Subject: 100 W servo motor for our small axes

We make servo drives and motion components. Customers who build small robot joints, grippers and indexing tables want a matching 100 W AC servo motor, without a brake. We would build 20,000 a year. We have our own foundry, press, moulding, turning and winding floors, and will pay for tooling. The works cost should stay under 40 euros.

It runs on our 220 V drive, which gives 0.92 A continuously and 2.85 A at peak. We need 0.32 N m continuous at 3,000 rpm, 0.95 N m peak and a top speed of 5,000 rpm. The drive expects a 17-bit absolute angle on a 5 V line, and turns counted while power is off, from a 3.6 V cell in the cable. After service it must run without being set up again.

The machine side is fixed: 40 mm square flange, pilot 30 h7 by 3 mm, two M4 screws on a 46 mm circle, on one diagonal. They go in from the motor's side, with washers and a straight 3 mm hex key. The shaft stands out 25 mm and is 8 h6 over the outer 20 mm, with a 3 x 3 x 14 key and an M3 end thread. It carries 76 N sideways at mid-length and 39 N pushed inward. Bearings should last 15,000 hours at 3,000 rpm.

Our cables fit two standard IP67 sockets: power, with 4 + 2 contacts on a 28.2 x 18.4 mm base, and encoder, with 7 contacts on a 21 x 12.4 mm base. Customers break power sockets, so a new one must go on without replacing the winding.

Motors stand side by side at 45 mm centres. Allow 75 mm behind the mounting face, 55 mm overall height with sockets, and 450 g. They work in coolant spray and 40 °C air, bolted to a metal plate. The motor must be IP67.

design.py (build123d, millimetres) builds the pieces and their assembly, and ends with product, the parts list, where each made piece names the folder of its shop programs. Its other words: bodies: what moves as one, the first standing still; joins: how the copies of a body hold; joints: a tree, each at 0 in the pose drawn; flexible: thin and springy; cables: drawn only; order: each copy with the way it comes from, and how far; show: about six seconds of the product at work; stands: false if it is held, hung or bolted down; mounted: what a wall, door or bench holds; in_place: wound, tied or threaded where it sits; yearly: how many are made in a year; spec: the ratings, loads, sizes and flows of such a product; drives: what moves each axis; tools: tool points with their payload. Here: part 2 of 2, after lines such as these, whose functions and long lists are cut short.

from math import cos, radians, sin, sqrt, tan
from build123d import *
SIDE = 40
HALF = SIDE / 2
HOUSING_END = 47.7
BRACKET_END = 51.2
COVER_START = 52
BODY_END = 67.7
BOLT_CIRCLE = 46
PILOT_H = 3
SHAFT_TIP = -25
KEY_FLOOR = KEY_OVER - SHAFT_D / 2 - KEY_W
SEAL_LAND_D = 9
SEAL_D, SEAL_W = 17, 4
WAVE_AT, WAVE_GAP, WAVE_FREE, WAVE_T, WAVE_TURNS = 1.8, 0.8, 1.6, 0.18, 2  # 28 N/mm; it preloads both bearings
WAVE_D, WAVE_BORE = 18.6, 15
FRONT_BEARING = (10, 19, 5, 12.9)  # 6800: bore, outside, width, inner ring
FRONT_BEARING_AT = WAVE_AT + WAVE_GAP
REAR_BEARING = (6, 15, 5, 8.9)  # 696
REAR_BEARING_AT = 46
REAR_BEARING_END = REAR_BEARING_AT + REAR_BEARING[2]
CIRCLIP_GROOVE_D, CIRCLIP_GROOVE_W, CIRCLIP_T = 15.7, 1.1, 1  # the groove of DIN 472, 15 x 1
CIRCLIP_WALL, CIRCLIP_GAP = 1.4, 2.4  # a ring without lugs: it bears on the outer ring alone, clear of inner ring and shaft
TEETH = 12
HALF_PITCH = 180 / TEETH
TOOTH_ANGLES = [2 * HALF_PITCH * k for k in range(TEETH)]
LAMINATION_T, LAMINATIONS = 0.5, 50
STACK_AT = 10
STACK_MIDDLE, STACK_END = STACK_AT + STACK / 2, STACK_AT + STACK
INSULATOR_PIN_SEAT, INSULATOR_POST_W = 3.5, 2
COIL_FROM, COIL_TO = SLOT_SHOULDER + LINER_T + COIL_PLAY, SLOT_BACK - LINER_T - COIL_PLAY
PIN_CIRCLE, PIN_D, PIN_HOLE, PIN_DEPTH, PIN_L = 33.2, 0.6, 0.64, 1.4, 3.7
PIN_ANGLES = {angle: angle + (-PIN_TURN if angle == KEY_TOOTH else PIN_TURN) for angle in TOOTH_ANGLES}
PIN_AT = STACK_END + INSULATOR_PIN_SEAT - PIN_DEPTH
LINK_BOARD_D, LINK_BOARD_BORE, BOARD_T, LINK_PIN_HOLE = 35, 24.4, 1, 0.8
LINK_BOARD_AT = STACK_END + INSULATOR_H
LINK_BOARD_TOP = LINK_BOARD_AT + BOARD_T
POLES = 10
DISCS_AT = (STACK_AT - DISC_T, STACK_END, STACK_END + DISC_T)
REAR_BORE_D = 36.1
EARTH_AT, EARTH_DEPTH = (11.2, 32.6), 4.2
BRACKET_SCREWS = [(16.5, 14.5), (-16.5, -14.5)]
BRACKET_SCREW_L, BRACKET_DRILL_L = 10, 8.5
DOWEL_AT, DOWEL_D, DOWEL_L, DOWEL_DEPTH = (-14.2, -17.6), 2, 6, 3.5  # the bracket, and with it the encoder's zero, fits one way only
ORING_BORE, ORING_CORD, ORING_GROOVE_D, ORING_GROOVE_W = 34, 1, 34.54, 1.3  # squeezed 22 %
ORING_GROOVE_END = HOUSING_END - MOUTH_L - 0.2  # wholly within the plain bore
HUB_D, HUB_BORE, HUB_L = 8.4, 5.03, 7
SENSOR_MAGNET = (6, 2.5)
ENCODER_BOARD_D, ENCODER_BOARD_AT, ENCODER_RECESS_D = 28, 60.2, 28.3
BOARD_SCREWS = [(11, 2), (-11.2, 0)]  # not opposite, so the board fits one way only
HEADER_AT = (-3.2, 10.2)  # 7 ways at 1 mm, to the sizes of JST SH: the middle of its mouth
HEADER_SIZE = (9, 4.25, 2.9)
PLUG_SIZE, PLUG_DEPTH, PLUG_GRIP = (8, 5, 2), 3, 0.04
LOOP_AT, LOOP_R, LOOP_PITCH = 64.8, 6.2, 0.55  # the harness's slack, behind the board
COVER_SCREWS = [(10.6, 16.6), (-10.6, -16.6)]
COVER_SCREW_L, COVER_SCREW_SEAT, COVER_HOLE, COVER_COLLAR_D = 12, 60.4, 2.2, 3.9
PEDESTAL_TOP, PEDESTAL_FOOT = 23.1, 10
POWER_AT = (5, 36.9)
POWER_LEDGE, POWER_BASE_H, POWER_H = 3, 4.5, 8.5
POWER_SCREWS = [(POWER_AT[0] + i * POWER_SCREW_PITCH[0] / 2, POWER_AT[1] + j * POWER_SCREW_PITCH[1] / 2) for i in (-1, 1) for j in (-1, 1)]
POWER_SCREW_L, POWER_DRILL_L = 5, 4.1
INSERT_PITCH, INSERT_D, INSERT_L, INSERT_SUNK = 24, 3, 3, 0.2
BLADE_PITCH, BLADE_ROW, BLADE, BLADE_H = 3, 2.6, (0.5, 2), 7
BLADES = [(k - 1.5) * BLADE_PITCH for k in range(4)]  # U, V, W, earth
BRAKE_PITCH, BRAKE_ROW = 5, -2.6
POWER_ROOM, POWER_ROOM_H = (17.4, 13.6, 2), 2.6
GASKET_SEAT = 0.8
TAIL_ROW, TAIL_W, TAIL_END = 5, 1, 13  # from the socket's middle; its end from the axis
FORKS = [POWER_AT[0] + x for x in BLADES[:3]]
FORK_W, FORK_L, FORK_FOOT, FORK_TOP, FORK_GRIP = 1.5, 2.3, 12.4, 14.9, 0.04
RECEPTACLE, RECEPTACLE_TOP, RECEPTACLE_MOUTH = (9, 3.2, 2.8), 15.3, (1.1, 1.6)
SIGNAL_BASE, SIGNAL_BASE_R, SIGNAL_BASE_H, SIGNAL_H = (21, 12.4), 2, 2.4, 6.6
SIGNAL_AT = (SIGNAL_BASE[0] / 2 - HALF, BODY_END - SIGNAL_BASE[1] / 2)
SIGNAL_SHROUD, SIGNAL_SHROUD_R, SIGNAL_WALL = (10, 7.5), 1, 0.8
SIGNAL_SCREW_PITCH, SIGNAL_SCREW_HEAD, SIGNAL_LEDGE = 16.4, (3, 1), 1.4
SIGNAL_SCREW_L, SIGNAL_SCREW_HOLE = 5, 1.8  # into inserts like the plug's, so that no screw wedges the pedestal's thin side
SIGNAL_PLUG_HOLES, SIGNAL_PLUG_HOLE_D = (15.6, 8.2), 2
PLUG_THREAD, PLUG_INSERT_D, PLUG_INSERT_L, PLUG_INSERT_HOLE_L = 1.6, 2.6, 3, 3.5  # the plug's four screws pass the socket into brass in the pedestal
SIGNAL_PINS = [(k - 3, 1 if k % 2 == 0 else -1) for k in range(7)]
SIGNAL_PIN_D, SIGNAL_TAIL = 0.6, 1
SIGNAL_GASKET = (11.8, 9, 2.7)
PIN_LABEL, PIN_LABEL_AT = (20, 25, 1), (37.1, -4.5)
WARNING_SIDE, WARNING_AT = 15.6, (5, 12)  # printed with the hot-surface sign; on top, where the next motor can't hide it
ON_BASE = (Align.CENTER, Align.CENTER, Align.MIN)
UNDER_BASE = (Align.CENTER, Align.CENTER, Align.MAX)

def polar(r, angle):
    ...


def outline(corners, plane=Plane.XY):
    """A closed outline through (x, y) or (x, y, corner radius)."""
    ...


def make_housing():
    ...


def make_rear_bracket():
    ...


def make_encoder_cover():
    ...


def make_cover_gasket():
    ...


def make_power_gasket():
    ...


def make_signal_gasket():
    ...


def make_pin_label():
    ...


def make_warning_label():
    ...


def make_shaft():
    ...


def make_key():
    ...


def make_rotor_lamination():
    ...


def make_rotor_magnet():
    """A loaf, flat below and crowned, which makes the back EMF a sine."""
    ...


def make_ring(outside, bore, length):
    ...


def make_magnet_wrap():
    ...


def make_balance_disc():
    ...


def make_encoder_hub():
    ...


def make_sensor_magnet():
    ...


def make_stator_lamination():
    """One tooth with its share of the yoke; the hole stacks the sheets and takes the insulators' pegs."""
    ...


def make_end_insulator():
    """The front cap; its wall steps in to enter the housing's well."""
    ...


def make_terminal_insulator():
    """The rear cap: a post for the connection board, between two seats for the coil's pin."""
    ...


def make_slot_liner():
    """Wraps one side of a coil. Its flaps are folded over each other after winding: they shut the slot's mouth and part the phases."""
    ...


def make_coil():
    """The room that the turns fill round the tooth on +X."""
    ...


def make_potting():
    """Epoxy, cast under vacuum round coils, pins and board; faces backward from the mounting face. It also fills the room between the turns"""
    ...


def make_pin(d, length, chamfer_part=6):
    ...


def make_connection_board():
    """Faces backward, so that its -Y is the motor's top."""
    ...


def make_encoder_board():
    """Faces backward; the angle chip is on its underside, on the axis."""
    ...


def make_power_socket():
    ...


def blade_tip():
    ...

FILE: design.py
def make_power_contact():
    """A blade, cranked inside the socket's floor to a tail that runs down the nose."""
    tip, front, back, low, end = blade_tip(), TAIL_ROW - TAIL_W / 2, TAIL_ROW + TAIL_W / 2, POWER_ROOM_H + 0.4, TAIL_END - HALF
    with BuildPart() as contact:
        corners = [*tip, (tip[-1][0], low), (front, low), (front, end), (back, end), (back, low + TAIL_W), (tip[0][0], low + TAIL_W)]
        extrude(outline(corners, Plane.YZ), BLADE[0] / 2, both=True)
        chamfer(contact.edges().group_by(Axis.Z)[0], 0.15)
    return contact.part


def make_earth_contact():
    """A blade with a short tail, which comes with the earth lead crimped on."""
    tip, front, back = blade_tip(), BLADE_ROW - TAIL_W / 2, BLADE_ROW + TAIL_W / 2
    with BuildPart() as contact:
        extrude(outline([*tip, (tip[-1][0], 2), (front, 2), (front, 0.6), (back, 0.6), (back, 2), (tip[0][0], 2)], Plane.YZ), BLADE[0] / 2, both=True)
    return contact.part


def make_phase_fork():
    """Stands on its pad and opens toward -Y, the motor's top."""
    w, gap = FORK_W / 2, (BLADE[0] - FORK_GRIP) / 2
    side = [(w, -FORK_FOOT), (w, -FORK_TOP), (gap + 0.35, -FORK_TOP), (gap, 0.6 - FORK_TOP), (gap, 0.25 - TAIL_END)]
    with BuildPart() as fork:
        extrude(outline(side + [(-x, y) for x, y in side[::-1]]), FORK_L)
    return fork.part


def make_phase_receptacle():
    with BuildPart() as receptacle:
        with Locations((0, -RECEPTACLE_TOP)):
            Box(*RECEPTACLE, align=(Align.CENTER, Align.MIN, Align.MIN))
        with Locations((0, -FORK_TOP)), GridLocations(BLADE_PITCH, 0, 3, 1):
            Box(FORK_W, FORK_TOP - FORK_FOOT, FORK_L, align=(Align.CENTER, Align.MIN, Align.MIN), mode=Mode.SUBTRACT)
        with Locations((0, -FORK_TOP, POWER_AT[1] + TAIL_ROW - LINK_BOARD_TOP)), GridLocations(BLADE_PITCH, 0, 3, 1):
            Box(RECEPTACLE_MOUTH[0], 2, RECEPTACLE_MOUTH[1], mode=Mode.SUBTRACT)
    return receptacle.part


def make_brake_contact():
    with BuildPart() as contact:
        with Locations((0, 0, POWER_ROOM_H)):
            Box(BLADE[0], 1.2, BLADE_H - POWER_ROOM_H, align=ON_BASE)
    return contact.part


def make_encoder_socket():
    with BuildPart() as socket:
        with BuildSketch():
            RectangleRounded(*SIGNAL_BASE, SIGNAL_BASE_R)
        extrude(amount=SIGNAL_BASE_H)
        with BuildSketch(Plane.XY.offset(SIGNAL_BASE_H)):
            RectangleRounded(*SIGNAL_SHROUD, SIGNAL_SHROUD_R)
        extrude(amount=SIGNAL_H - SIGNAL_BASE_H)
        chamfer(socket.edges().group_by(Axis.Z)[-1], 0.15)
        with BuildSketch(Plane.XY.offset(SIGNAL_BASE_H)):
            RectangleRounded(*[s - 2 * SIGNAL_WALL for s in SIGNAL_SHROUD], 0.4)
        extrude(amount=SIGNAL_H, mode=Mode.SUBTRACT)
        with BuildSketch(Plane.XY.offset(SIGNAL_LEDGE)), GridLocations(SIGNAL_SCREW_PITCH + 4, 0, 2, 1):
            SlotCenterToCenter(4, 3.9)
        extrude(amount=SIGNAL_BASE_H, mode=Mode.SUBTRACT)
        with BuildSketch():
            RectangleRounded(*[s + 0.4 for s in SIGNAL_GASKET])
        extrude(amount=GASKET_SEAT, mode=Mode.SUBTRACT)
        with GridLocations(SIGNAL_SCREW_PITCH, 0, 2, 1):
            Hole(SIGNAL_SCREW_HOLE / 2)
        with GridLocations(*SIGNAL_PLUG_HOLES, 2, 2):
            Hole(SIGNAL_PLUG_HOLE_D / 2)
        with Locations(*SIGNAL_PINS):
            Hole(SIGNAL_PIN_D / 2)
    return socket.part


def make_board_header():
    """Its mouth is at y = 0 and opens toward -Y."""
    with BuildPart() as header:
        Box(*HEADER_SIZE, align=(Align.CENTER, Align.MIN, Align.MIN))
        with Locations((0, 0, HEADER_SIZE[2] / 2)):
            Box(PLUG_SIZE[0] - PLUG_GRIP, PLUG_DEPTH, PLUG_SIZE[2], align=(Align.CENTER, Align.MIN, Align.CENTER), mode=Mode.SUBTRACT)
        with Locations((3, 0, HEADER_SIZE[2] / 2 + PLUG_SIZE[2] / 2)):
            Box(0.7, PLUG_DEPTH, 0.25, align=(Align.CENTER, Align.MIN, Align.MIN), mode=Mode.SUBTRACT)
    return header.part


def make_harness_plug():
    """A rib keys it in the header."""
    with BuildPart() as plug:
        with Locations((0, PLUG_DEPTH, HEADER_SIZE[2] / 2)):
            Box(*PLUG_SIZE, align=(Align.CENTER, Align.MAX, Align.CENTER))
            with Locations((3, 0, PLUG_SIZE[2] / 2)):
                Box(0.6, PLUG_SIZE[1], 0.2, align=(Align.CENTER, Align.MAX, Align.MIN))
    return plug.part


def make_earth_lug():
    with BuildPart() as lug:
        with BuildSketch():
            Circle(2)
            Rectangle(4.8, 1.8, align=(Align.MAX, Align.CENTER))
            Circle(1.1, mode=Mode.SUBTRACT)
        extrude(amount=LUG_T)
        with Locations((-2.6, 0, 0)):
            Box(2.2, 1.8, 1.6, align=(Align.MAX, Align.CENTER, Align.MIN))
        fillet(lug.edges().filter_by(Axis.X).group_by(Axis.Z)[-1], 0.7)
    return lug.part


# ---- Standard parts
LUG_T = 0.4
BALL_D, BALL_PLAY = 2.4, 0.03
SPRING_WASHER_T = 0.6
PLAIN_WASHER_D, PLAIN_WASHER_T = 4.3, 0.3


def make_cap_screw(d, length, head_d, key):
    """ISO 4762."""
    with BuildPart() as screw:
        profile = [(0, -length), (0.38 * d, -length), (d / 2, 0.12 * d - length), (d / 2, 0), (head_d / 2, 0), (head_d / 2, 0.9 * d), (head_d / 2 - 0.08 * d, d), (0, d)]
        revolve(outline(profile, Plane.XZ), Axis.Z)
        with BuildSketch(Plane.XY.offset(d)):
            RegularPolygon(key / 2, 6, major_radius=False)
        extrude(amount=-0.55 * d, mode=Mode.SUBTRACT)
    return screw.part


def make_pan_screw(length, head_d, head_h, washer=0.0, d=2):
    """Cross recess; a captive spring washer, if it has one, stands on z = 0."""
    r, top = head_d / 2, washer + head_h
    under = [(r - 0.05, 0, 0.1), (r - 0.05, washer - 0.1, 0.1), (0.65 * d, washer - 0.1), (0.65 * d, washer), (r, washer, 0.15)] if washer else [(r, 0)]
    with BuildPart() as screw:
        profile = [(0, washer - length), (3 * d / 8, washer - length), (d / 2, washer + 0.12 * d - length), (d / 2, 0), *under, (r, top - 0.25, 0.5), (0.55 * r, top), (0, top)]
        revolve(outline(profile, Plane.XZ), Axis.Z)
        mouth, root, floor = d / 2 + 0.05, 0.15 * d, top - d / 2
        for plane in (Plane.XZ, Plane.YZ):
            extrude(outline([(-mouth, top), (-root, floor), (root, floor), (mouth, top)], plane), d / 8, both=True, mode=Mode.SUBTRACT)
    return screw.part


def make_power_screw():
    """With a captive plain washer under its spring washer."""
    with BuildPart() as screw:
        with Locations((0, 0, PLAIN_WASHER_T)):
            add(make_pan_screw(POWER_SCREW_L, 3.5, 1.3, SPRING_WASHER_T))
        Cylinder(PLAIN_WASHER_D / 2, PLAIN_WASHER_T, align=ON_BASE)
    return screw.part


def make_inner_ring(bore, outside, width, ring):
    with BuildPart() as inner:
        add(make_ring(ring, bore, width))
        with Locations((0, 0, width / 2)):
            Torus((bore + outside) / 4, BALL_D / 2 + BALL_PLAY, mode=Mode.SUBTRACT)
    return inner.part


def make_outer_ring(bore, outside, width, ring):
    """With its shields, and its balls as one ring that runs in the inner ring's raceway."""
    with BuildPart() as outer:
        add(make_ring(outside, ring + 0.1, width))
        chamfer(outer.edges().filter_by(GeomType.CIRCLE).group_by(SortBy.RADIUS)[-1], 0.3)
        with Locations((0, 0, width / 2)):
            Torus((bore + outside) / 4, BALL_D / 2)
    return outer.part


def make_oil_seal():
    """Rubber-cased, with the air side at z = 0; the lips are drawn free, and grip the land."""
    r, land = SEAL_D / 2 + 0.05, SEAL_LAND_D / 2
    profile = [(r, 0, 0.3), (r, SEAL_W - 0.5), (r - 0.3, SEAL_W), (r - 1.2, SEAL_W), (r - 1.2, 1.8, 0.3), (land + 1.2, 1.8, 0.3),
               (land + 1.2, 3.6, 0.3), (land + 0.4, 3.6), (land - 0.1, 2.9), (land + 0.4, 1.4), (land - 0.05, 0.4), (land + 0.35, 0.25),
               (land + 1, 0.8), (r - 2.2, 0.8), (r - 2.1, 0.45), (r - 1.7, 0.45), (r - 1.5, 0, 0.2)]
    with BuildPart() as seal:
        revolve(outline(profile, Plane.XZ), Axis.Z)
    return seal.part


def make_wave_washer():
    """Three waves, drawn at its free height; the bearing presses it to WAVE_GAP. Its nested turns are drawn as one band"""
    t, height = WAVE_TURNS * WAVE_T, WAVE_FREE
    rims = [Edge.make_spline([(*polar(r, a), (height - t) / 2 * cos(radians(3 * a)) - t / 2) for a in range(0, 360, 10)], periodic=True) for r in (WAVE_BORE / 2, WAVE_D / 2)]
    with BuildPart() as washer:
        add(Solid.extrude(Face.make_surface_from_curves(*rims), (0, 0, t)))
    return washer.part


def make_plug_insert():
    with BuildPart() as insert:
        Cylinder(PLUG_INSERT_D / 2, PLUG_INSERT_L, align=UNDER_BASE)
        Hole(PLUG_THREAD / 2)
    return insert.part


def make_circlip():
    """A spiral ring, with a gap between its ends. Its two turns of flat wire are drawn as one band"""
    with BuildPart() as clip:
        add(make_ring(CIRCLIP_GROOVE_D, CIRCLIP_GROOVE_D - 2 * CIRCLIP_WALL, CIRCLIP_T))
        with Locations((0, CIRCLIP_GROOVE_D / 2, CIRCLIP_T)):
            Box(CIRCLIP_GAP, CIRCLIP_GROOVE_D, CIRCLIP_T / 2, align=UNDER_BASE, mode=Mode.SUBTRACT)
    return clip.part


def make_o_ring():
    """As it lies, stretched, in its groove."""
    with BuildPart() as ring:
        Torus((ORING_GROOVE_D + REAR_BORE_D) / 4, ORING_CORD / 2)
    return ring.part


# ---- Places in the product: the motor lies on its side, sockets up
MOTOR = Pos(0, 0, HALF)


def rearward(y, x=0, z=0, turn=0):
    """A piece's Z points backward; turn is counter-clockwise as seen from the shaft's end."""
    return MOTOR * Pos(x, y, z) * Rot(-90, 0, 0) * Rot(0, 0, -turn)


def forward(y):
    return MOTOR * Pos(0, y, 0) * Rot(90, 0, 0)


def on_side(y, z):
    return MOTOR * Plane(origin=(-HALF, y, z), x_dir=(0, -1, 0), z_dir=(-1, 0, 0)).location


def point(x, y, z):
    return [x, y, z + HALF]


POWER = MOTOR * Pos(*POWER_AT, HALF)
SIGNAL = MOTOR * Pos(*SIGNAL_AT, PEDESTAL_TOP)
OVER = Rot(180, 0, 0)
BOARD_TOP = ENCODER_BOARD_AT + BOARD_T

if __name__ == "__main__":
    stator_lamination, rotor_lamination = make_stator_lamination(), make_rotor_lamination()
    front_cap, rear_cap, liner, coil = make_end_insulator(), make_terminal_insulator(), make_slot_liner(), make_coil()
    magnet, disc, coil_pin, fork = make_rotor_magnet(), make_balance_disc(), make_pin(PIN_D, PIN_L), make_phase_fork()
    blade, brake_contact = make_power_contact(), make_brake_contact()
    insert, plug_insert = make_ring(INSERT_D, 2, INSERT_L), make_plug_insert()
    signal_pin = make_pin(SIGNAL_PIN_D, SIGNAL_H + SIGNAL_TAIL - 0.5)
    bracket_screw, cover_screw = make_cap_screw(3, BRACKET_SCREW_L, 5.5, 2.5), make_cap_screw(2, COVER_SCREW_L, 3.8, 1.5)
    power_screw, signal_screw = make_power_screw(), make_pan_screw(SIGNAL_SCREW_L, *SIGNAL_SCREW_HEAD, SPRING_WASHER_T, PLUG_THREAD)
    board_screw, earth_screw = make_pan_screw(4, 4, 1.6), make_pan_screw(4, 3.5, 1.3, SPRING_WASHER_T)
    assembly = Compound(children=[
        MOTOR * make_housing(),  # Housing-1
        MOTOR * make_rear_bracket(),  # Rear bracket-1
        MOTOR * make_encoder_cover(),  # Encoder cover-1
        MOTOR * make_shaft(),  # Shaft-1
        MOTOR * Pos(0, SHAFT_TIP, KEY_FLOOR) * make_key(),  # Key-1
        rearward(-PILOT_H) * make_oil_seal(),  # Oil seal-1
        rearward(WAVE_AT + WAVE_GAP / 2) * make_wave_washer(),  # Wave washer-1
        rearward(FRONT_BEARING_AT) * make_inner_ring(*FRONT_BEARING),  # Front bearing inner ring-1
        rearward(FRONT_BEARING_AT) * make_outer_ring(*FRONT_BEARING),  # Front bearing outer ring-1
        rearward(REAR_BEARING_AT) * make_inner_ring(*REAR_BEARING),  # Rear bearing inner ring-1
        rearward(REAR_BEARING_AT) * make_outer_ring(*REAR_BEARING),  # Rear bearing outer ring-1
        forward(REAR_BEARING_AT) * make_circlip(),  # Circlip-1
        rearward(ORING_GROOVE_END - ORING_GROOVE_W / 2) * make_o_ring(),  # O-ring-1
        rearward(HOUSING_END - DOWEL_DEPTH, *DOWEL_AT) * make_pin(DOWEL_D, DOWEL_L, 10),  # Bracket dowel-1
        *[rearward(STACK_AT + k * LAMINATION_T, turn=angle) * stator_lamination for angle in TOOTH_ANGLES for k in range(LAMINATIONS)],  # Stator lamination
        *[rearward(STACK_AT, turn=angle) * OVER * front_cap for angle in TOOTH_ANGLES],  # End insulator
        *[rearward(STACK_END, turn=angle) * rear_cap for angle in TOOTH_ANGLES],  # Terminal insulator
        *[rearward(STACK_MIDDLE, turn=angle) * side * liner for angle in TOOTH_ANGLES for side in (Location(), OVER)],  # Slot liner
        *[rearward(STACK_MIDDLE, turn=angle) * coil for angle in TOOTH_ANGLES],  # Coil
        *[rearward(PIN_AT, *polar(PIN_CIRCLE / 2, angle)) * coil_pin for angle in PIN_ANGLES.values()],  # Coil pin
        rearward(LINK_BOARD_AT) * make_connection_board(),  # Connection board-1
        rearward(LINK_BOARD_TOP, FORKS[1]) * make_phase_receptacle(),  # Phase receptacle-1
        *[rearward(LINK_BOARD_TOP, x) * fork for x in FORKS],  # Phase fork
        rearward(0) * make_potting(),  # Potting-1
        *[rearward(STACK_AT + k * LAMINATION_T) * rotor_lamination for k in range(LAMINATIONS)],  # Rotor lamination
        *[rearward(STACK_MIDDLE, turn=k * 360 / POLES) * magnet for k in range(POLES)],  # Rotor magnet
        rearward(STACK_AT) * make_magnet_wrap(),  # Magnet wrap-1
        *[rearward(y) * disc for y in DISCS_AT],  # Balance disc
        rearward(REAR_BEARING_END) * make_encoder_hub(),  # Encoder hub-1
        rearward(REAR_BEARING_END + HUB_L - SENSOR_MAGNET[1]) * make_sensor_magnet(),  # Sensor magnet-1
        rearward(ENCODER_BOARD_AT) * make_encoder_board(),  # Encoder board-1
        rearward(BOARD_TOP, *HEADER_AT) * make_board_header(),  # Board header-1
        rearward(BOARD_TOP, *HEADER_AT) * make_harness_plug(),  # Harness plug-1
        *[rearward(BOARD_TOP, *at) * board_screw for at in BOARD_SCREWS],  # Board screw
        *[rearward(BRACKET_END, *at) * bracket_screw for at in BRACKET_SCREWS],  # Bracket screw
        forward((BRACKET_END + COVER_START) / 2) * make_cover_gasket(),  # Cover gasket-1
        *[rearward(COVER_SCREW_SEAT, *at) * cover_screw for at in COVER_SCREWS],  # Cover screw
        MOTOR * Pos(*EARTH_AT, HALF) * make_earth_lug(),  # Earth lug-1
        MOTOR * Pos(*EARTH_AT, HALF + LUG_T) * earth_screw,  # Earth screw-1
        POWER * Pos(0, 0, GASKET_SEAT / 2) * make_power_gasket(),  # Power gasket-1
        POWER * make_power_socket(),  # Power socket-1
        *[POWER * Pos(x, 0) * blade for x in BLADES[:3]],  # Power contact
        POWER * Pos(BLADES[3], 0) * make_earth_contact(),  # Earth contact-1
        *[POWER * Pos(k * BRAKE_PITCH / 2, BRAKE_ROW) * brake_contact for k in (-1, 1)],  # Brake contact
        *[POWER * Pos(k * INSERT_PITCH / 2, 0, POWER_BASE_H - INSERT_SUNK - INSERT_L) * insert for k in (-1, 1)],  # Socket insert
        *[MOTOR * Pos(*at, HALF + POWER_LEDGE) * power_screw for at in POWER_SCREWS],  # Power socket screw
        *[SIGNAL * place * plug_insert for place in GridLocations(*SIGNAL_PLUG_HOLES, 2, 2)],  # Plug insert
        *[SIGNAL * place * plug_insert for place in GridLocations(SIGNAL_SCREW_PITCH, 0, 2, 1)],  # Pedestal insert
        SIGNAL * Pos(0, 0, GASKET_SEAT / 2) * make_signal_gasket(),  # Signal gasket-1
        SIGNAL * make_encoder_socket(),  # Encoder socket-1
        *[SIGNAL * Pos(*at, -SIGNAL_TAIL) * signal_pin for at in SIGNAL_PINS],  # Signal contact
        *[SIGNAL * Pos(k * SIGNAL_SCREW_PITCH / 2, 0, SIGNAL_LEDGE) * signal_screw for k in (-1, 1)],  # Encoder socket screw
        on_side(*PIN_LABEL_AT) * make_pin_label(),  # Pin label-1
        MOTOR * Pos(*WARNING_AT, HALF) * make_warning_label(),  # Warning label-1
    ])


def copies(name, count):
    return [f"{name}-{k}" for k in range(1, count + 1)]


def thread(male, length, pitch=0.4, d=2):
    return [{"male": male, "d": d, "pitch": pitch, "from": [0, 0, 0], "to": [0, 0, length]}]


def lead(d, finish, *through):
    return {"d": d, "finish": finish, "through": [["frame", point(*at), list(way)] for at, way in through]}


def earth_lead():
    """26 long, so that the lug is screwed down, or taken off, with the socket held aside."""
    (x, y), z, r, out = (EARTH_AT[0] - 4.8, EARTH_AT[1]), HALF + 0.8, 2.8, 6.6
    tail_x, tail_y = POWER_AT[0] + BLADES[3], POWER_AT[1] + BLADE_ROW
    return lead(0.9, "#9acd32 plastic", ((x, y, z), (-1, 0, 0)), ((x - out, y, z), (-1, 0, 0)), ((x - out - r, y + r, z), (0, 1, 0)),
                ((x - out, y + 2 * r, z), (1, 0, 0)), ((x, y + 2 * r, z), (1, 0, 0)), ((tail_x, tail_y - 0.5, HALF + 1), (0.85, 0.5, 0)))


def signal_lead(k, finish):
    """From its contact once round behind the board, so that the cover lifts off far enough to reach the plug."""
    (dx, dy), (middle, mouth) = SIGNAL_PINS[k], HEADER_AT
    x, outward = SIGNAL_AT[0] + dx, (len(SIGNAL_PINS) - 1 - k) * LOOP_PITCH
    r, plug_top, plug_y = LOOP_R + outward, mouth + PLUG_SIZE[1] - PLUG_DEPTH, BOARD_TOP + HEADER_SIZE[2] / 2
    down, up = (0, 0, -1), (0, 0, 1)
    return lead(0.5, finish, ((x, SIGNAL_AT[1] + dy, PEDESTAL_TOP - SIGNAL_TAIL), down), (((x + middle - r) / 2, plug_y + 0.7, 16), down),
                ((middle - r, LOOP_AT, 3), down), ((middle, LOOP_AT, 3 - r), (1, 0, 0)), ((middle + r, LOOP_AT, 3), up), ((middle + r, LOOP_AT, plug_top), up),
                ((middle + (r + dx) / 2, (LOOP_AT + plug_y) / 2, plug_top + 1.7 + outward), (-1, -0.4, 0)), ((middle + dx, plug_y, plug_top), down))


def coil_tail(angle):
    y, (dx, dz) = STACK_END + INSULATOR_PIN_SEAT + 0.15, polar(1, angle)
    return lead(0.25, "copper", *[((dx * r, y, dz * r), (dx, 0, dz)) for r in (COIL_TO - 0.1, PIN_CIRCLE / 2)])


def coil_bridge(angle):
    """The wire runs on from one coil to its neighbour, over the slot at this angle."""
    y, (x, z), (dx, dz) = STACK_END + INSULATOR_PIN_SEAT - 0.4, polar(15, angle), polar(1, angle + 90)
    return lead(0.25, "copper", *[((x + dx * s, y, z + dz * s), (dx, 0, dz)) for s in (-1.2, 1.2)])


STATOR_SHEETS, ROTOR_SHEETS = copies("Stator lamination", TEETH * LAMINATIONS), copies("Rotor lamination", LAMINATIONS)
STACKS = {k + 1: STATOR_SHEETS[k * LAMINATIONS:(k + 1) * LAMINATIONS] for k in range(TEETH)}
DISCS = copies("Balance disc", len(DISCS_AT))
COVER_INSERTS = copies("Plug insert", 4) + copies("Pedestal insert", 2)
FORK_UNIT = "blade receptacle for boards, 3 floating forks at 3 mm, 250 V 5 A, 155 C"
POWER_UNIT = "servo power socket, 4 + 2 contacts, 250 V 5 A, IP67"
SIGNAL_UNIT = "servo encoder socket, 7 contacts, 30 V 1 A, IP67"
FROM_REAR, FROM_FRONT, FROM_TOP = [0, 1, 0], [0, -1, 0], [0, 0, 1]


def put(names, way=FROM_REAR, travel=30):
    return {"put": [names] if isinstance(names, str) else names, "from": way, "travel": travel}


def liners(k):
    return [f"Slot liner-{2 * k - 1}", f"Slot liner-{2 * k}"]


def tooth_joins(k):
    """Bonding varnish bakes the sheets to a stack; the wire holds both caps, and the resin holds all."""
    sheets, caps = STACKS[k], [f"End insulator-{k}", f"Terminal insulator-{k}"]
    return [*[[a, b, "glue"] for a, b in zip(sheets, sheets[1:])],
            *[[f"Coil-{k}", cap, "tie"] for cap in caps],
            [f"Coil pin-{k}", caps[1], "glue"],  # set in epoxy before winding
            *[[piece, "Potting-1", "glue"] for piece in (sheets[0], sheets[-1], *caps, *liners(k), f"Coil-{k}")]]


def wound_tooth(k):
    """Wound in layers on a spindle, with nothing beside it; the liners' flaps stand open until then."""
    return {"group": f"tooth {k}", "steps": [
        {"put": STACKS[k][:1]},
        *[put(sheet, travel=5) for sheet in STACKS[k][1:]],
        put(f"End insulator-{k}", FROM_FRONT, 10),
        put(f"Terminal insulator-{k}", travel=10),
        put(liners(k), travel=35),
        put(f"Coil pin-{k}", travel=10),
        {"put": [f"Coil-{k}"], "in_place": "wound"},
    ]}


product = {
    "name": "100 W AC servo motor, 40 mm flange",
    "yearly": 20000,
    "pieces": {
        "Housing": {"folder": "housing", "material": "aluminium A380", "finish": "aluminium"},
        "Rear bracket": {"folder": "rear_bracket", "material": "aluminium A380", "finish": "black paint"},
        "Encoder cover": {"folder": "encoder_cover", "material": "PBT-GF30 V0", "finish": "black plastic"},
        "Shaft": {"folder": "shaft", "material": "steel C45", "finish": "steel"},
        # The strip for both laminations (EN 10106) is bought annealed and coated with insulating bonding varnish
        "Stator lamination": {"folder": "stator_lamination", "material": "electrical steel M400-50A", "finish": "steel"},
        "Rotor lamination": {"folder": "rotor_lamination", "material": "electrical steel M400-50A", "finish": "steel"},
        "End insulator": {"folder": "end_insulator", "material": "PBT-GF30 V0", "finish": "black plastic"},
        "Terminal insulator": {"folder": "terminal_insulator", "material": "PBT-GF30 V0", "finish": "black plastic"},
        "Balance disc": {"folder": "balance_disc", "material": "brass C260", "finish": "brass"},  # drilled as each rotor's balance needs
        "Encoder hub": {"folder": "encoder_hub", "material": "brass C360", "finish": "brass"},
        "Connection board": {"folder": "connection_board", "material": "FR4", "finish": "green plastic"},
        "Encoder board": {"folder": "encoder_board", "material": "FR4", "finish": "green plastic"},
        "Cover gasket": {"folder": "cover_gasket", "material": "rubber NBR", "finish": "#3a3a3c rubber"},
        "Power gasket": {"folder": "power_gasket", "material": "rubber NBR", "finish": "black rubber"},
        "Signal gasket": {"folder": "signal_gasket", "material": "rubber NBR", "finish": "black rubber"},
        "Pin label": {"folder": "pin_label", "material": "PET", "finish": "#c4ccd8 plastic"},
        "Warning label": {"folder": "warning_label", "material": "PET", "finish": "#d8d020 plastic"},
        "Slot liner": {"bought": "creased slot insulation, PEN polyester film 0.125 mm, class F, 28.2 long", "material": "PET", "finish": "white plastic"},
        "Coil": {"bought": "enamelled copper winding wire 0.224 mm, grade 2, class F, 76 turns", "material": "copper", "finish": "copper", "grams": 1.9},
        "Coil pin": {"bought": "tinned brass terminal pin 0.6 x 3.7", "material": "brass C260", "finish": "tin"},
        "Potting": {"bought": "filled epoxy potting resin, class F, V0, 15 kV/mm", "material": "resin", "finish": "#30302e plastic", "grams": 9},
        "Phase receptacle": {"bought": FORK_UNIT, "material": "PPS-GF40", "finish": "#e8e0c8 plastic"},
        "Phase fork": {"bought": FORK_UNIT, "material": "phosphor bronze", "finish": "tin"},
        "Rotor magnet": {"bought": "NdFeB loaf magnet N42SH, R11.4, 5.9 x 2.3 x 24.9", "finish": "nickel", "grams": 2.2},
        "Magnet wrap": {"bought": "glass-fibre banding tape 0.15 mm, epoxy-impregnated", "finish": "#c9b98a plastic", "grams": 0.5},
        "Sensor magnet": {"bought": "MAGNET 6x2.5"},  # grade N35SH, magnetised across its diameter; a jig holds its field at one angle while the bond sets
        "Key": {"bought": "parallel key DIN 6885 AB 3x3x14", "material": "steel C45", "finish": "steel"},
        "Oil seal": {"bought": "radial shaft seal TC 9x17x4", "material": "rubber NBR", "finish": "black rubber", "grams": 1.3},
        "Wave washer": {"bought": "nested wave spring washer 15x18.6x0.18, two turns, three waves, 1.6 free, 17 N at 1.0 mm", "material": "spring steel", "finish": "blackened steel", "flexible": True},
        # Both bearings are shielded and have C3 clearance, which leaves room for their press fits and a warm rotor
        "Front bearing inner ring": {"bought": "BEARING 6800 ZZ C3", "material": "bearing steel 100Cr6", "finish": "steel"},
        "Front bearing outer ring": {"bought": "BEARING 6800 ZZ C3", "material": "bearing steel 100Cr6", "finish": "steel"},
        "Rear bearing inner ring": {"bought": "BEARING 696 ZZ C3", "material": "bearing steel 100Cr6", "finish": "steel"},
        "Rear bearing outer ring": {"bought": "BEARING 696 ZZ C3", "material": "bearing steel 100Cr6", "finish": "steel"},
        "Circlip": {"bought": "internal spiral circlip 15x1 without lugs, two turns, radial wall 1.4, for the DIN 472 groove", "material": "spring steel", "finish": "blackened steel", "flexible": True},
        "O-ring": {"bought": f"ORING {ORING_BORE}x{ORING_CORD}", "material": "rubber NBR"},
        "Bracket dowel": {"bought": f"ISO2338 {DOWEL_D}x{DOWEL_L}", "finish": "stainless steel"},
        "Board header": {"bought": "wire-to-board header, 7 ways at 1 mm, side entry, 125 C", "finish": "#e8e0c8 plastic", "grams": 0.2},
        "Harness plug": {"bought": "crimp plug, 7 ways at 1 mm, 125 C", "finish": "white plastic", "grams": 0.1},
        "Power socket": {"bought": POWER_UNIT, "material": "PBT-GF30 V0", "finish": "black plastic"},
        "Power contact": {"bought": POWER_UNIT, "material": "brass C260", "finish": "tin"},
        "Earth contact": {"bought": POWER_UNIT, "material": "brass C260", "finish": "tin"},
        "Brake contact": {"bought": POWER_UNIT, "material": "brass C260", "finish": "tin"},
        "Socket insert": {"bought": POWER_UNIT, "material": "brass C360", "finish": "brass", "threads": thread(False, INSERT_L)},
        "Encoder socket": {"bought": SIGNAL_UNIT, "material": "PBT-GF30 V0", "finish": "black plastic"},

        "Signal contact": {"bought": SIGNAL_UNIT, "material": "brass C260", "finish": "tin"},
        "Plug insert": {"bought": f"INSERT M{PLUG_THREAD}x{PLUG_INSERT_L}"},
        "Pedestal insert": {"bought": f"INSERT M{PLUG_THREAD}x{PLUG_INSERT_L}"},
        "Earth lug": {"bought": "ring terminal M2 for 0.25 mm2", "material": "copper", "finish": "tin"},
        # Bracket, cover and board screws are set with medium threadlocker
        "Bracket screw": {"bought": f"ISO4762 M3x{BRACKET_SCREW_L}", "finish": "zinc steel"},
        "Cover screw": {"bought": f"ISO4762 M2x{COVER_SCREW_L}", "finish": "stainless steel"},
        "Board screw": {"bought": "ISO7045 M2x4", "finish": "stainless steel"},
        "Earth screw": {"bought": "pan head screw JIS B 1188 M2x4 with captive spring washer", "finish": "zinc steel", "threads": thread(True, SPRING_WASHER_T - 4)},
        "Power socket screw": {"bought": "pan head screw JIS B 1188 M2x5 with captive spring and plain washers", "material": "stainless steel 304", "finish": "stainless steel", "threads": thread(True, PLAIN_WASHER_T + SPRING_WASHER_T - POWER_SCREW_L)},
        "Encoder socket screw": {"bought": f"pan head screw M{PLUG_THREAD}x{SIGNAL_SCREW_L} with captive spring washer", "material": "stainless steel 304", "finish": "stainless steel", "threads": thread(True, SPRING_WASHER_T - SIGNAL_SCREW_L, 0.35, PLUG_THREAD)},
    },
    "bodies": {
        "frame": ["Housing-1"],
        "rotor": ["Shaft-1", "Key-1", *ROTOR_SHEETS, *copies("Rotor magnet", POLES), "Magnet wrap-1", *DISCS,
                  "Front bearing inner ring-1", "Rear bearing inner ring-1", "Encoder hub-1", "Sensor magnet-1"],
    },
    "joins": [
        *[join for k in STACKS for join in tooth_joins(k)],
        [STATOR_SHEETS[0], "Housing-1", "press"],  # one shrink fit over the whole potted ring of twelve stacks, with retaining compound
        *[[pin, "Connection board-1", "solder"] for pin in copies("Coil pin", TEETH) + copies("Phase fork", 3)],
        *[[piece, "Potting-1", "glue"] for piece in ("Connection board-1", "Phase receptacle-1")],
        *[[a, b, "glue"] for a, b in zip(ROTOR_SHEETS, ROTOR_SHEETS[1:])],  # baked bonding varnish
        *[[sheet, "Shaft-1", "press"] for sheet in ROTOR_SHEETS + DISCS],  # the bonded core and its discs, on the knurl against the collar
        # The magnets are bedded in epoxy on the core's flats, between ribs and discs, and under the tape
        *[[magnet, other, "glue"] for magnet in copies("Rotor magnet", POLES) for other in ("Balance disc-1", "Magnet wrap-1")],
        ["Key-1", "Shaft-1", "press"],  # held by its two flanks in the open keyway
        *[[ring, "Shaft-1", "press"] for ring in ("Front bearing inner ring-1", "Rear bearing inner ring-1")],
        ["Encoder hub-1", "Shaft-1", "glue"],  # retaining compound
        ["Sensor magnet-1", "Encoder hub-1", "glue"],
        ["Bracket dowel-1", "Housing-1", "press"],
        *[[insert, "Encoder cover-1", "press"] for insert in COVER_INSERTS],  # knurled, set hot
        ["Rear bearing outer ring-1", "Rear bracket-1", "press"],
        ["Circlip-1", "Rear bracket-1", "snap"],
        ["Oil seal-1", "Housing-1", "press"],
        ["Board header-1", "Encoder board-1", "solder"],
        ["Harness plug-1", "Board header-1", "press"],  # held by its friction lock and contacts
        ["Pin label-1", "Housing-1", "glue"],
        ["Warning label-1", "Housing-1", "glue"],
    ],
    "joints": [{"name": "shaft", "type": "hinge", "on": "frame", "moves": "rotor", "at": point(0, FRONT_BEARING_AT, 0), "axis": [0, -1, 0]}],
    # Direct drive: 0.38 N m/A; 0.92 A rated, 2.85 A peak; 3000 rpm rated, 5000 rpm at most
    "drives": [{"joint": "shaft", "by": ["Coil-1", "Rotor magnet-1"], "rated": 0.32, "peak": 0.95, "speed": 30000, "brake": False}],
    "tools": [{"on": "Shaft-1", "at": point(0, SHAFT_TIP / 2, 0), "payload_kg": 7.7}],  # 76 N radial
    # Rails, all from the servo drive in its cabinet, which also fuses, stops and cuts the torque:
    #   U, V, W   220 V three-phase PWM, 0.92 A rated, 2.85 A peak: power contacts 1 to 3, whose tails plug into the phase forks,
    #             connection board, coil pins; each phase is two pairs of coils in series, in star. All of it lies in resin
    #   earth     contact 4, crimped AWG 24 lead, lug and screw on the bare housing; contacts A and B (brake) are unused
    #   5 V       100 mA: signal contacts 2 and 3, AWG 30 FEP harness, plug and header, series diode and 3.3 V regulator on the encoder board,
    #             whose parts are all rated 125 C: it reaches about 100 C at rated torque in air of 40 C
    #   3.6 V     50 uA from the cell in the cable: signal contacts 6 and 7, for the turn counter
    #   data      RS-485 on signal contacts 4 and 5; shield on contact 1, bonded to the bracket by a board screw
    "cables": [
        earth_lead(),
        *[signal_lead(k, f"{colour} plastic") for k, colour in enumerate(("grey", "red", "black", "blue", "yellow", "brown", "white"))],
        *[coil_tail(angle) for angle in PIN_ANGLES.values()],
        *[coil_bridge(angle + HALF_PITCH) for angle in TOOTH_ANGLES[::2]],
    ],
    "order": [
        {"group": "stator", "steps": [
            *[wound_tooth(k) for k in STACKS],
            {"put": ["@tooth 1"]},
            *[put(f"@tooth {k}", travel=40) for k in list(STACKS)[1:]],  # tongue into groove, round the potting mould's mandrel
            {"group": "star board", "steps": [{"put": ["Connection board-1"]}, put(["Phase receptacle-1", *copies("Phase fork", 3)], travel=10)]},
            put("@star board", travel=10),
            {"put": ["Potting-1"], "in_place": "poured"},  # the mould takes its angle from the receptacle, and plugs its mouth
        ]},
        {"group": "end shield", "steps": [
            {"put": ["Rear bracket-1"]},
            put(["Rear bearing inner ring-1", "Rear bearing outer ring-1"], FROM_FRONT, 15),
            put("Circlip-1", FROM_FRONT, 10),
            put("O-ring-1", FROM_FRONT, 10),
        ]},
        {"group": "rotor core", "steps": [{"put": ROTOR_SHEETS[:1]}, *[put(sheet, travel=5) for sheet in ROTOR_SHEETS[1:]]]},
        {"group": "armature", "steps": [
            {"put": ["Shaft-1"]},
            put("Balance disc-1", travel=50),
            put("@rotor core", travel=50),
            put(copies("Rotor magnet", POLES), travel=50),  # each is laid on its flat from outside
            *[put(disc, travel=25) for disc in DISCS[1:]],
            {"put": ["Magnet wrap-1"], "in_place": "wound"},
            put(["Front bearing inner ring-1", "Front bearing outer ring-1"], FROM_FRONT, 40),
            put("@end shield", travel=20),
        ]},
        {"put": ["Housing-1"]},
        put("Bracket dowel-1", travel=10),
        put("@stator", travel=50),
        put("Power gasket-1", FROM_TOP, 10),
        put("Earth lug-1", FROM_TOP, 10),  # on the end of the socket's earth lead
        put("Earth screw-1", FROM_TOP, 10),
        put(["Power socket-1", *copies("Power contact", 3), "Earth contact-1", *copies("Brake contact", 2), *copies("Socket insert", 2)], FROM_TOP, 15),
        put(copies("Power socket screw", 4), FROM_TOP, 15),
        put("Wave washer-1", travel=55),
        put("@armature", travel=80),
        put(copies("Bracket screw", 2), travel=25),
        put("Oil seal-1", FROM_FRONT),
        put("Encoder hub-1", travel=15),
        put("Sensor magnet-1", travel=10),
        {"group": "encoder", "steps": [{"put": ["Encoder board-1"]}, put("Board header-1", travel=5)]},
        put("@encoder", travel=10),
        put(copies("Board screw", 2), travel=10),
        {"group": "cover", "steps": [
            {"put": ["Encoder cover-1"]},
            put(COVER_INSERTS, FROM_TOP, 10),
            put("Signal gasket-1", FROM_TOP, 10),
            put(["Encoder socket-1", *copies("Signal contact", 7)], FROM_TOP, 10),  # its harness and plug go through the pedestal first
            put(copies("Encoder socket screw", 2), FROM_TOP, 15),
        ]},
        put("Cover gasket-1", travel=20),
        put("Harness plug-1", FROM_TOP, 20),
        put("@cover", travel=25),
        put(copies("Cover screw", 2), travel=25),
        put("Key-1", FROM_TOP, 30),
        put("Pin label-1", [-1, 0, 0], 10),
        put("Warning label-1", FROM_TOP, 10),
    ],
    "show": [
        {"move": {"shaft": 90}, "seconds": 0.8},
        {"move": {"shaft": 180}, "seconds": 0.8},
        {"move": {"shaft": 1080}, "seconds": 2.2},
        {"move": {"shaft": 0}, "seconds": 2.2},
    ],
    "stands": False,
    "mounted": ["Housing-1"],
    "spec": {
        "size": [SIDE, BODY_END - SHAFT_TIP, HALF + PEDESTAL_TOP + SIGNAL_H],
        "grams": 380,
        "mates": [["Housing-1", f"PCD {BOLT_CIRCLE}"], ["Shaft-1", "M3"]],
        "volts": 220,
        "watts": 100,
        "ip": 67,
        "loads": [
            {"on": "Shaft-1", "newtons": 76, "way": [0, 0, -1], "at": point(0, SHAFT_TIP / 2, 0)},
            {"on": "Shaft-1", "newtons": 39, "way": [0, 1, 0], "at": point(0, SHAFT_TIP, 0)},
            {"joint": "shaft", "newton_metres": 0.95},
        ],
    },
}
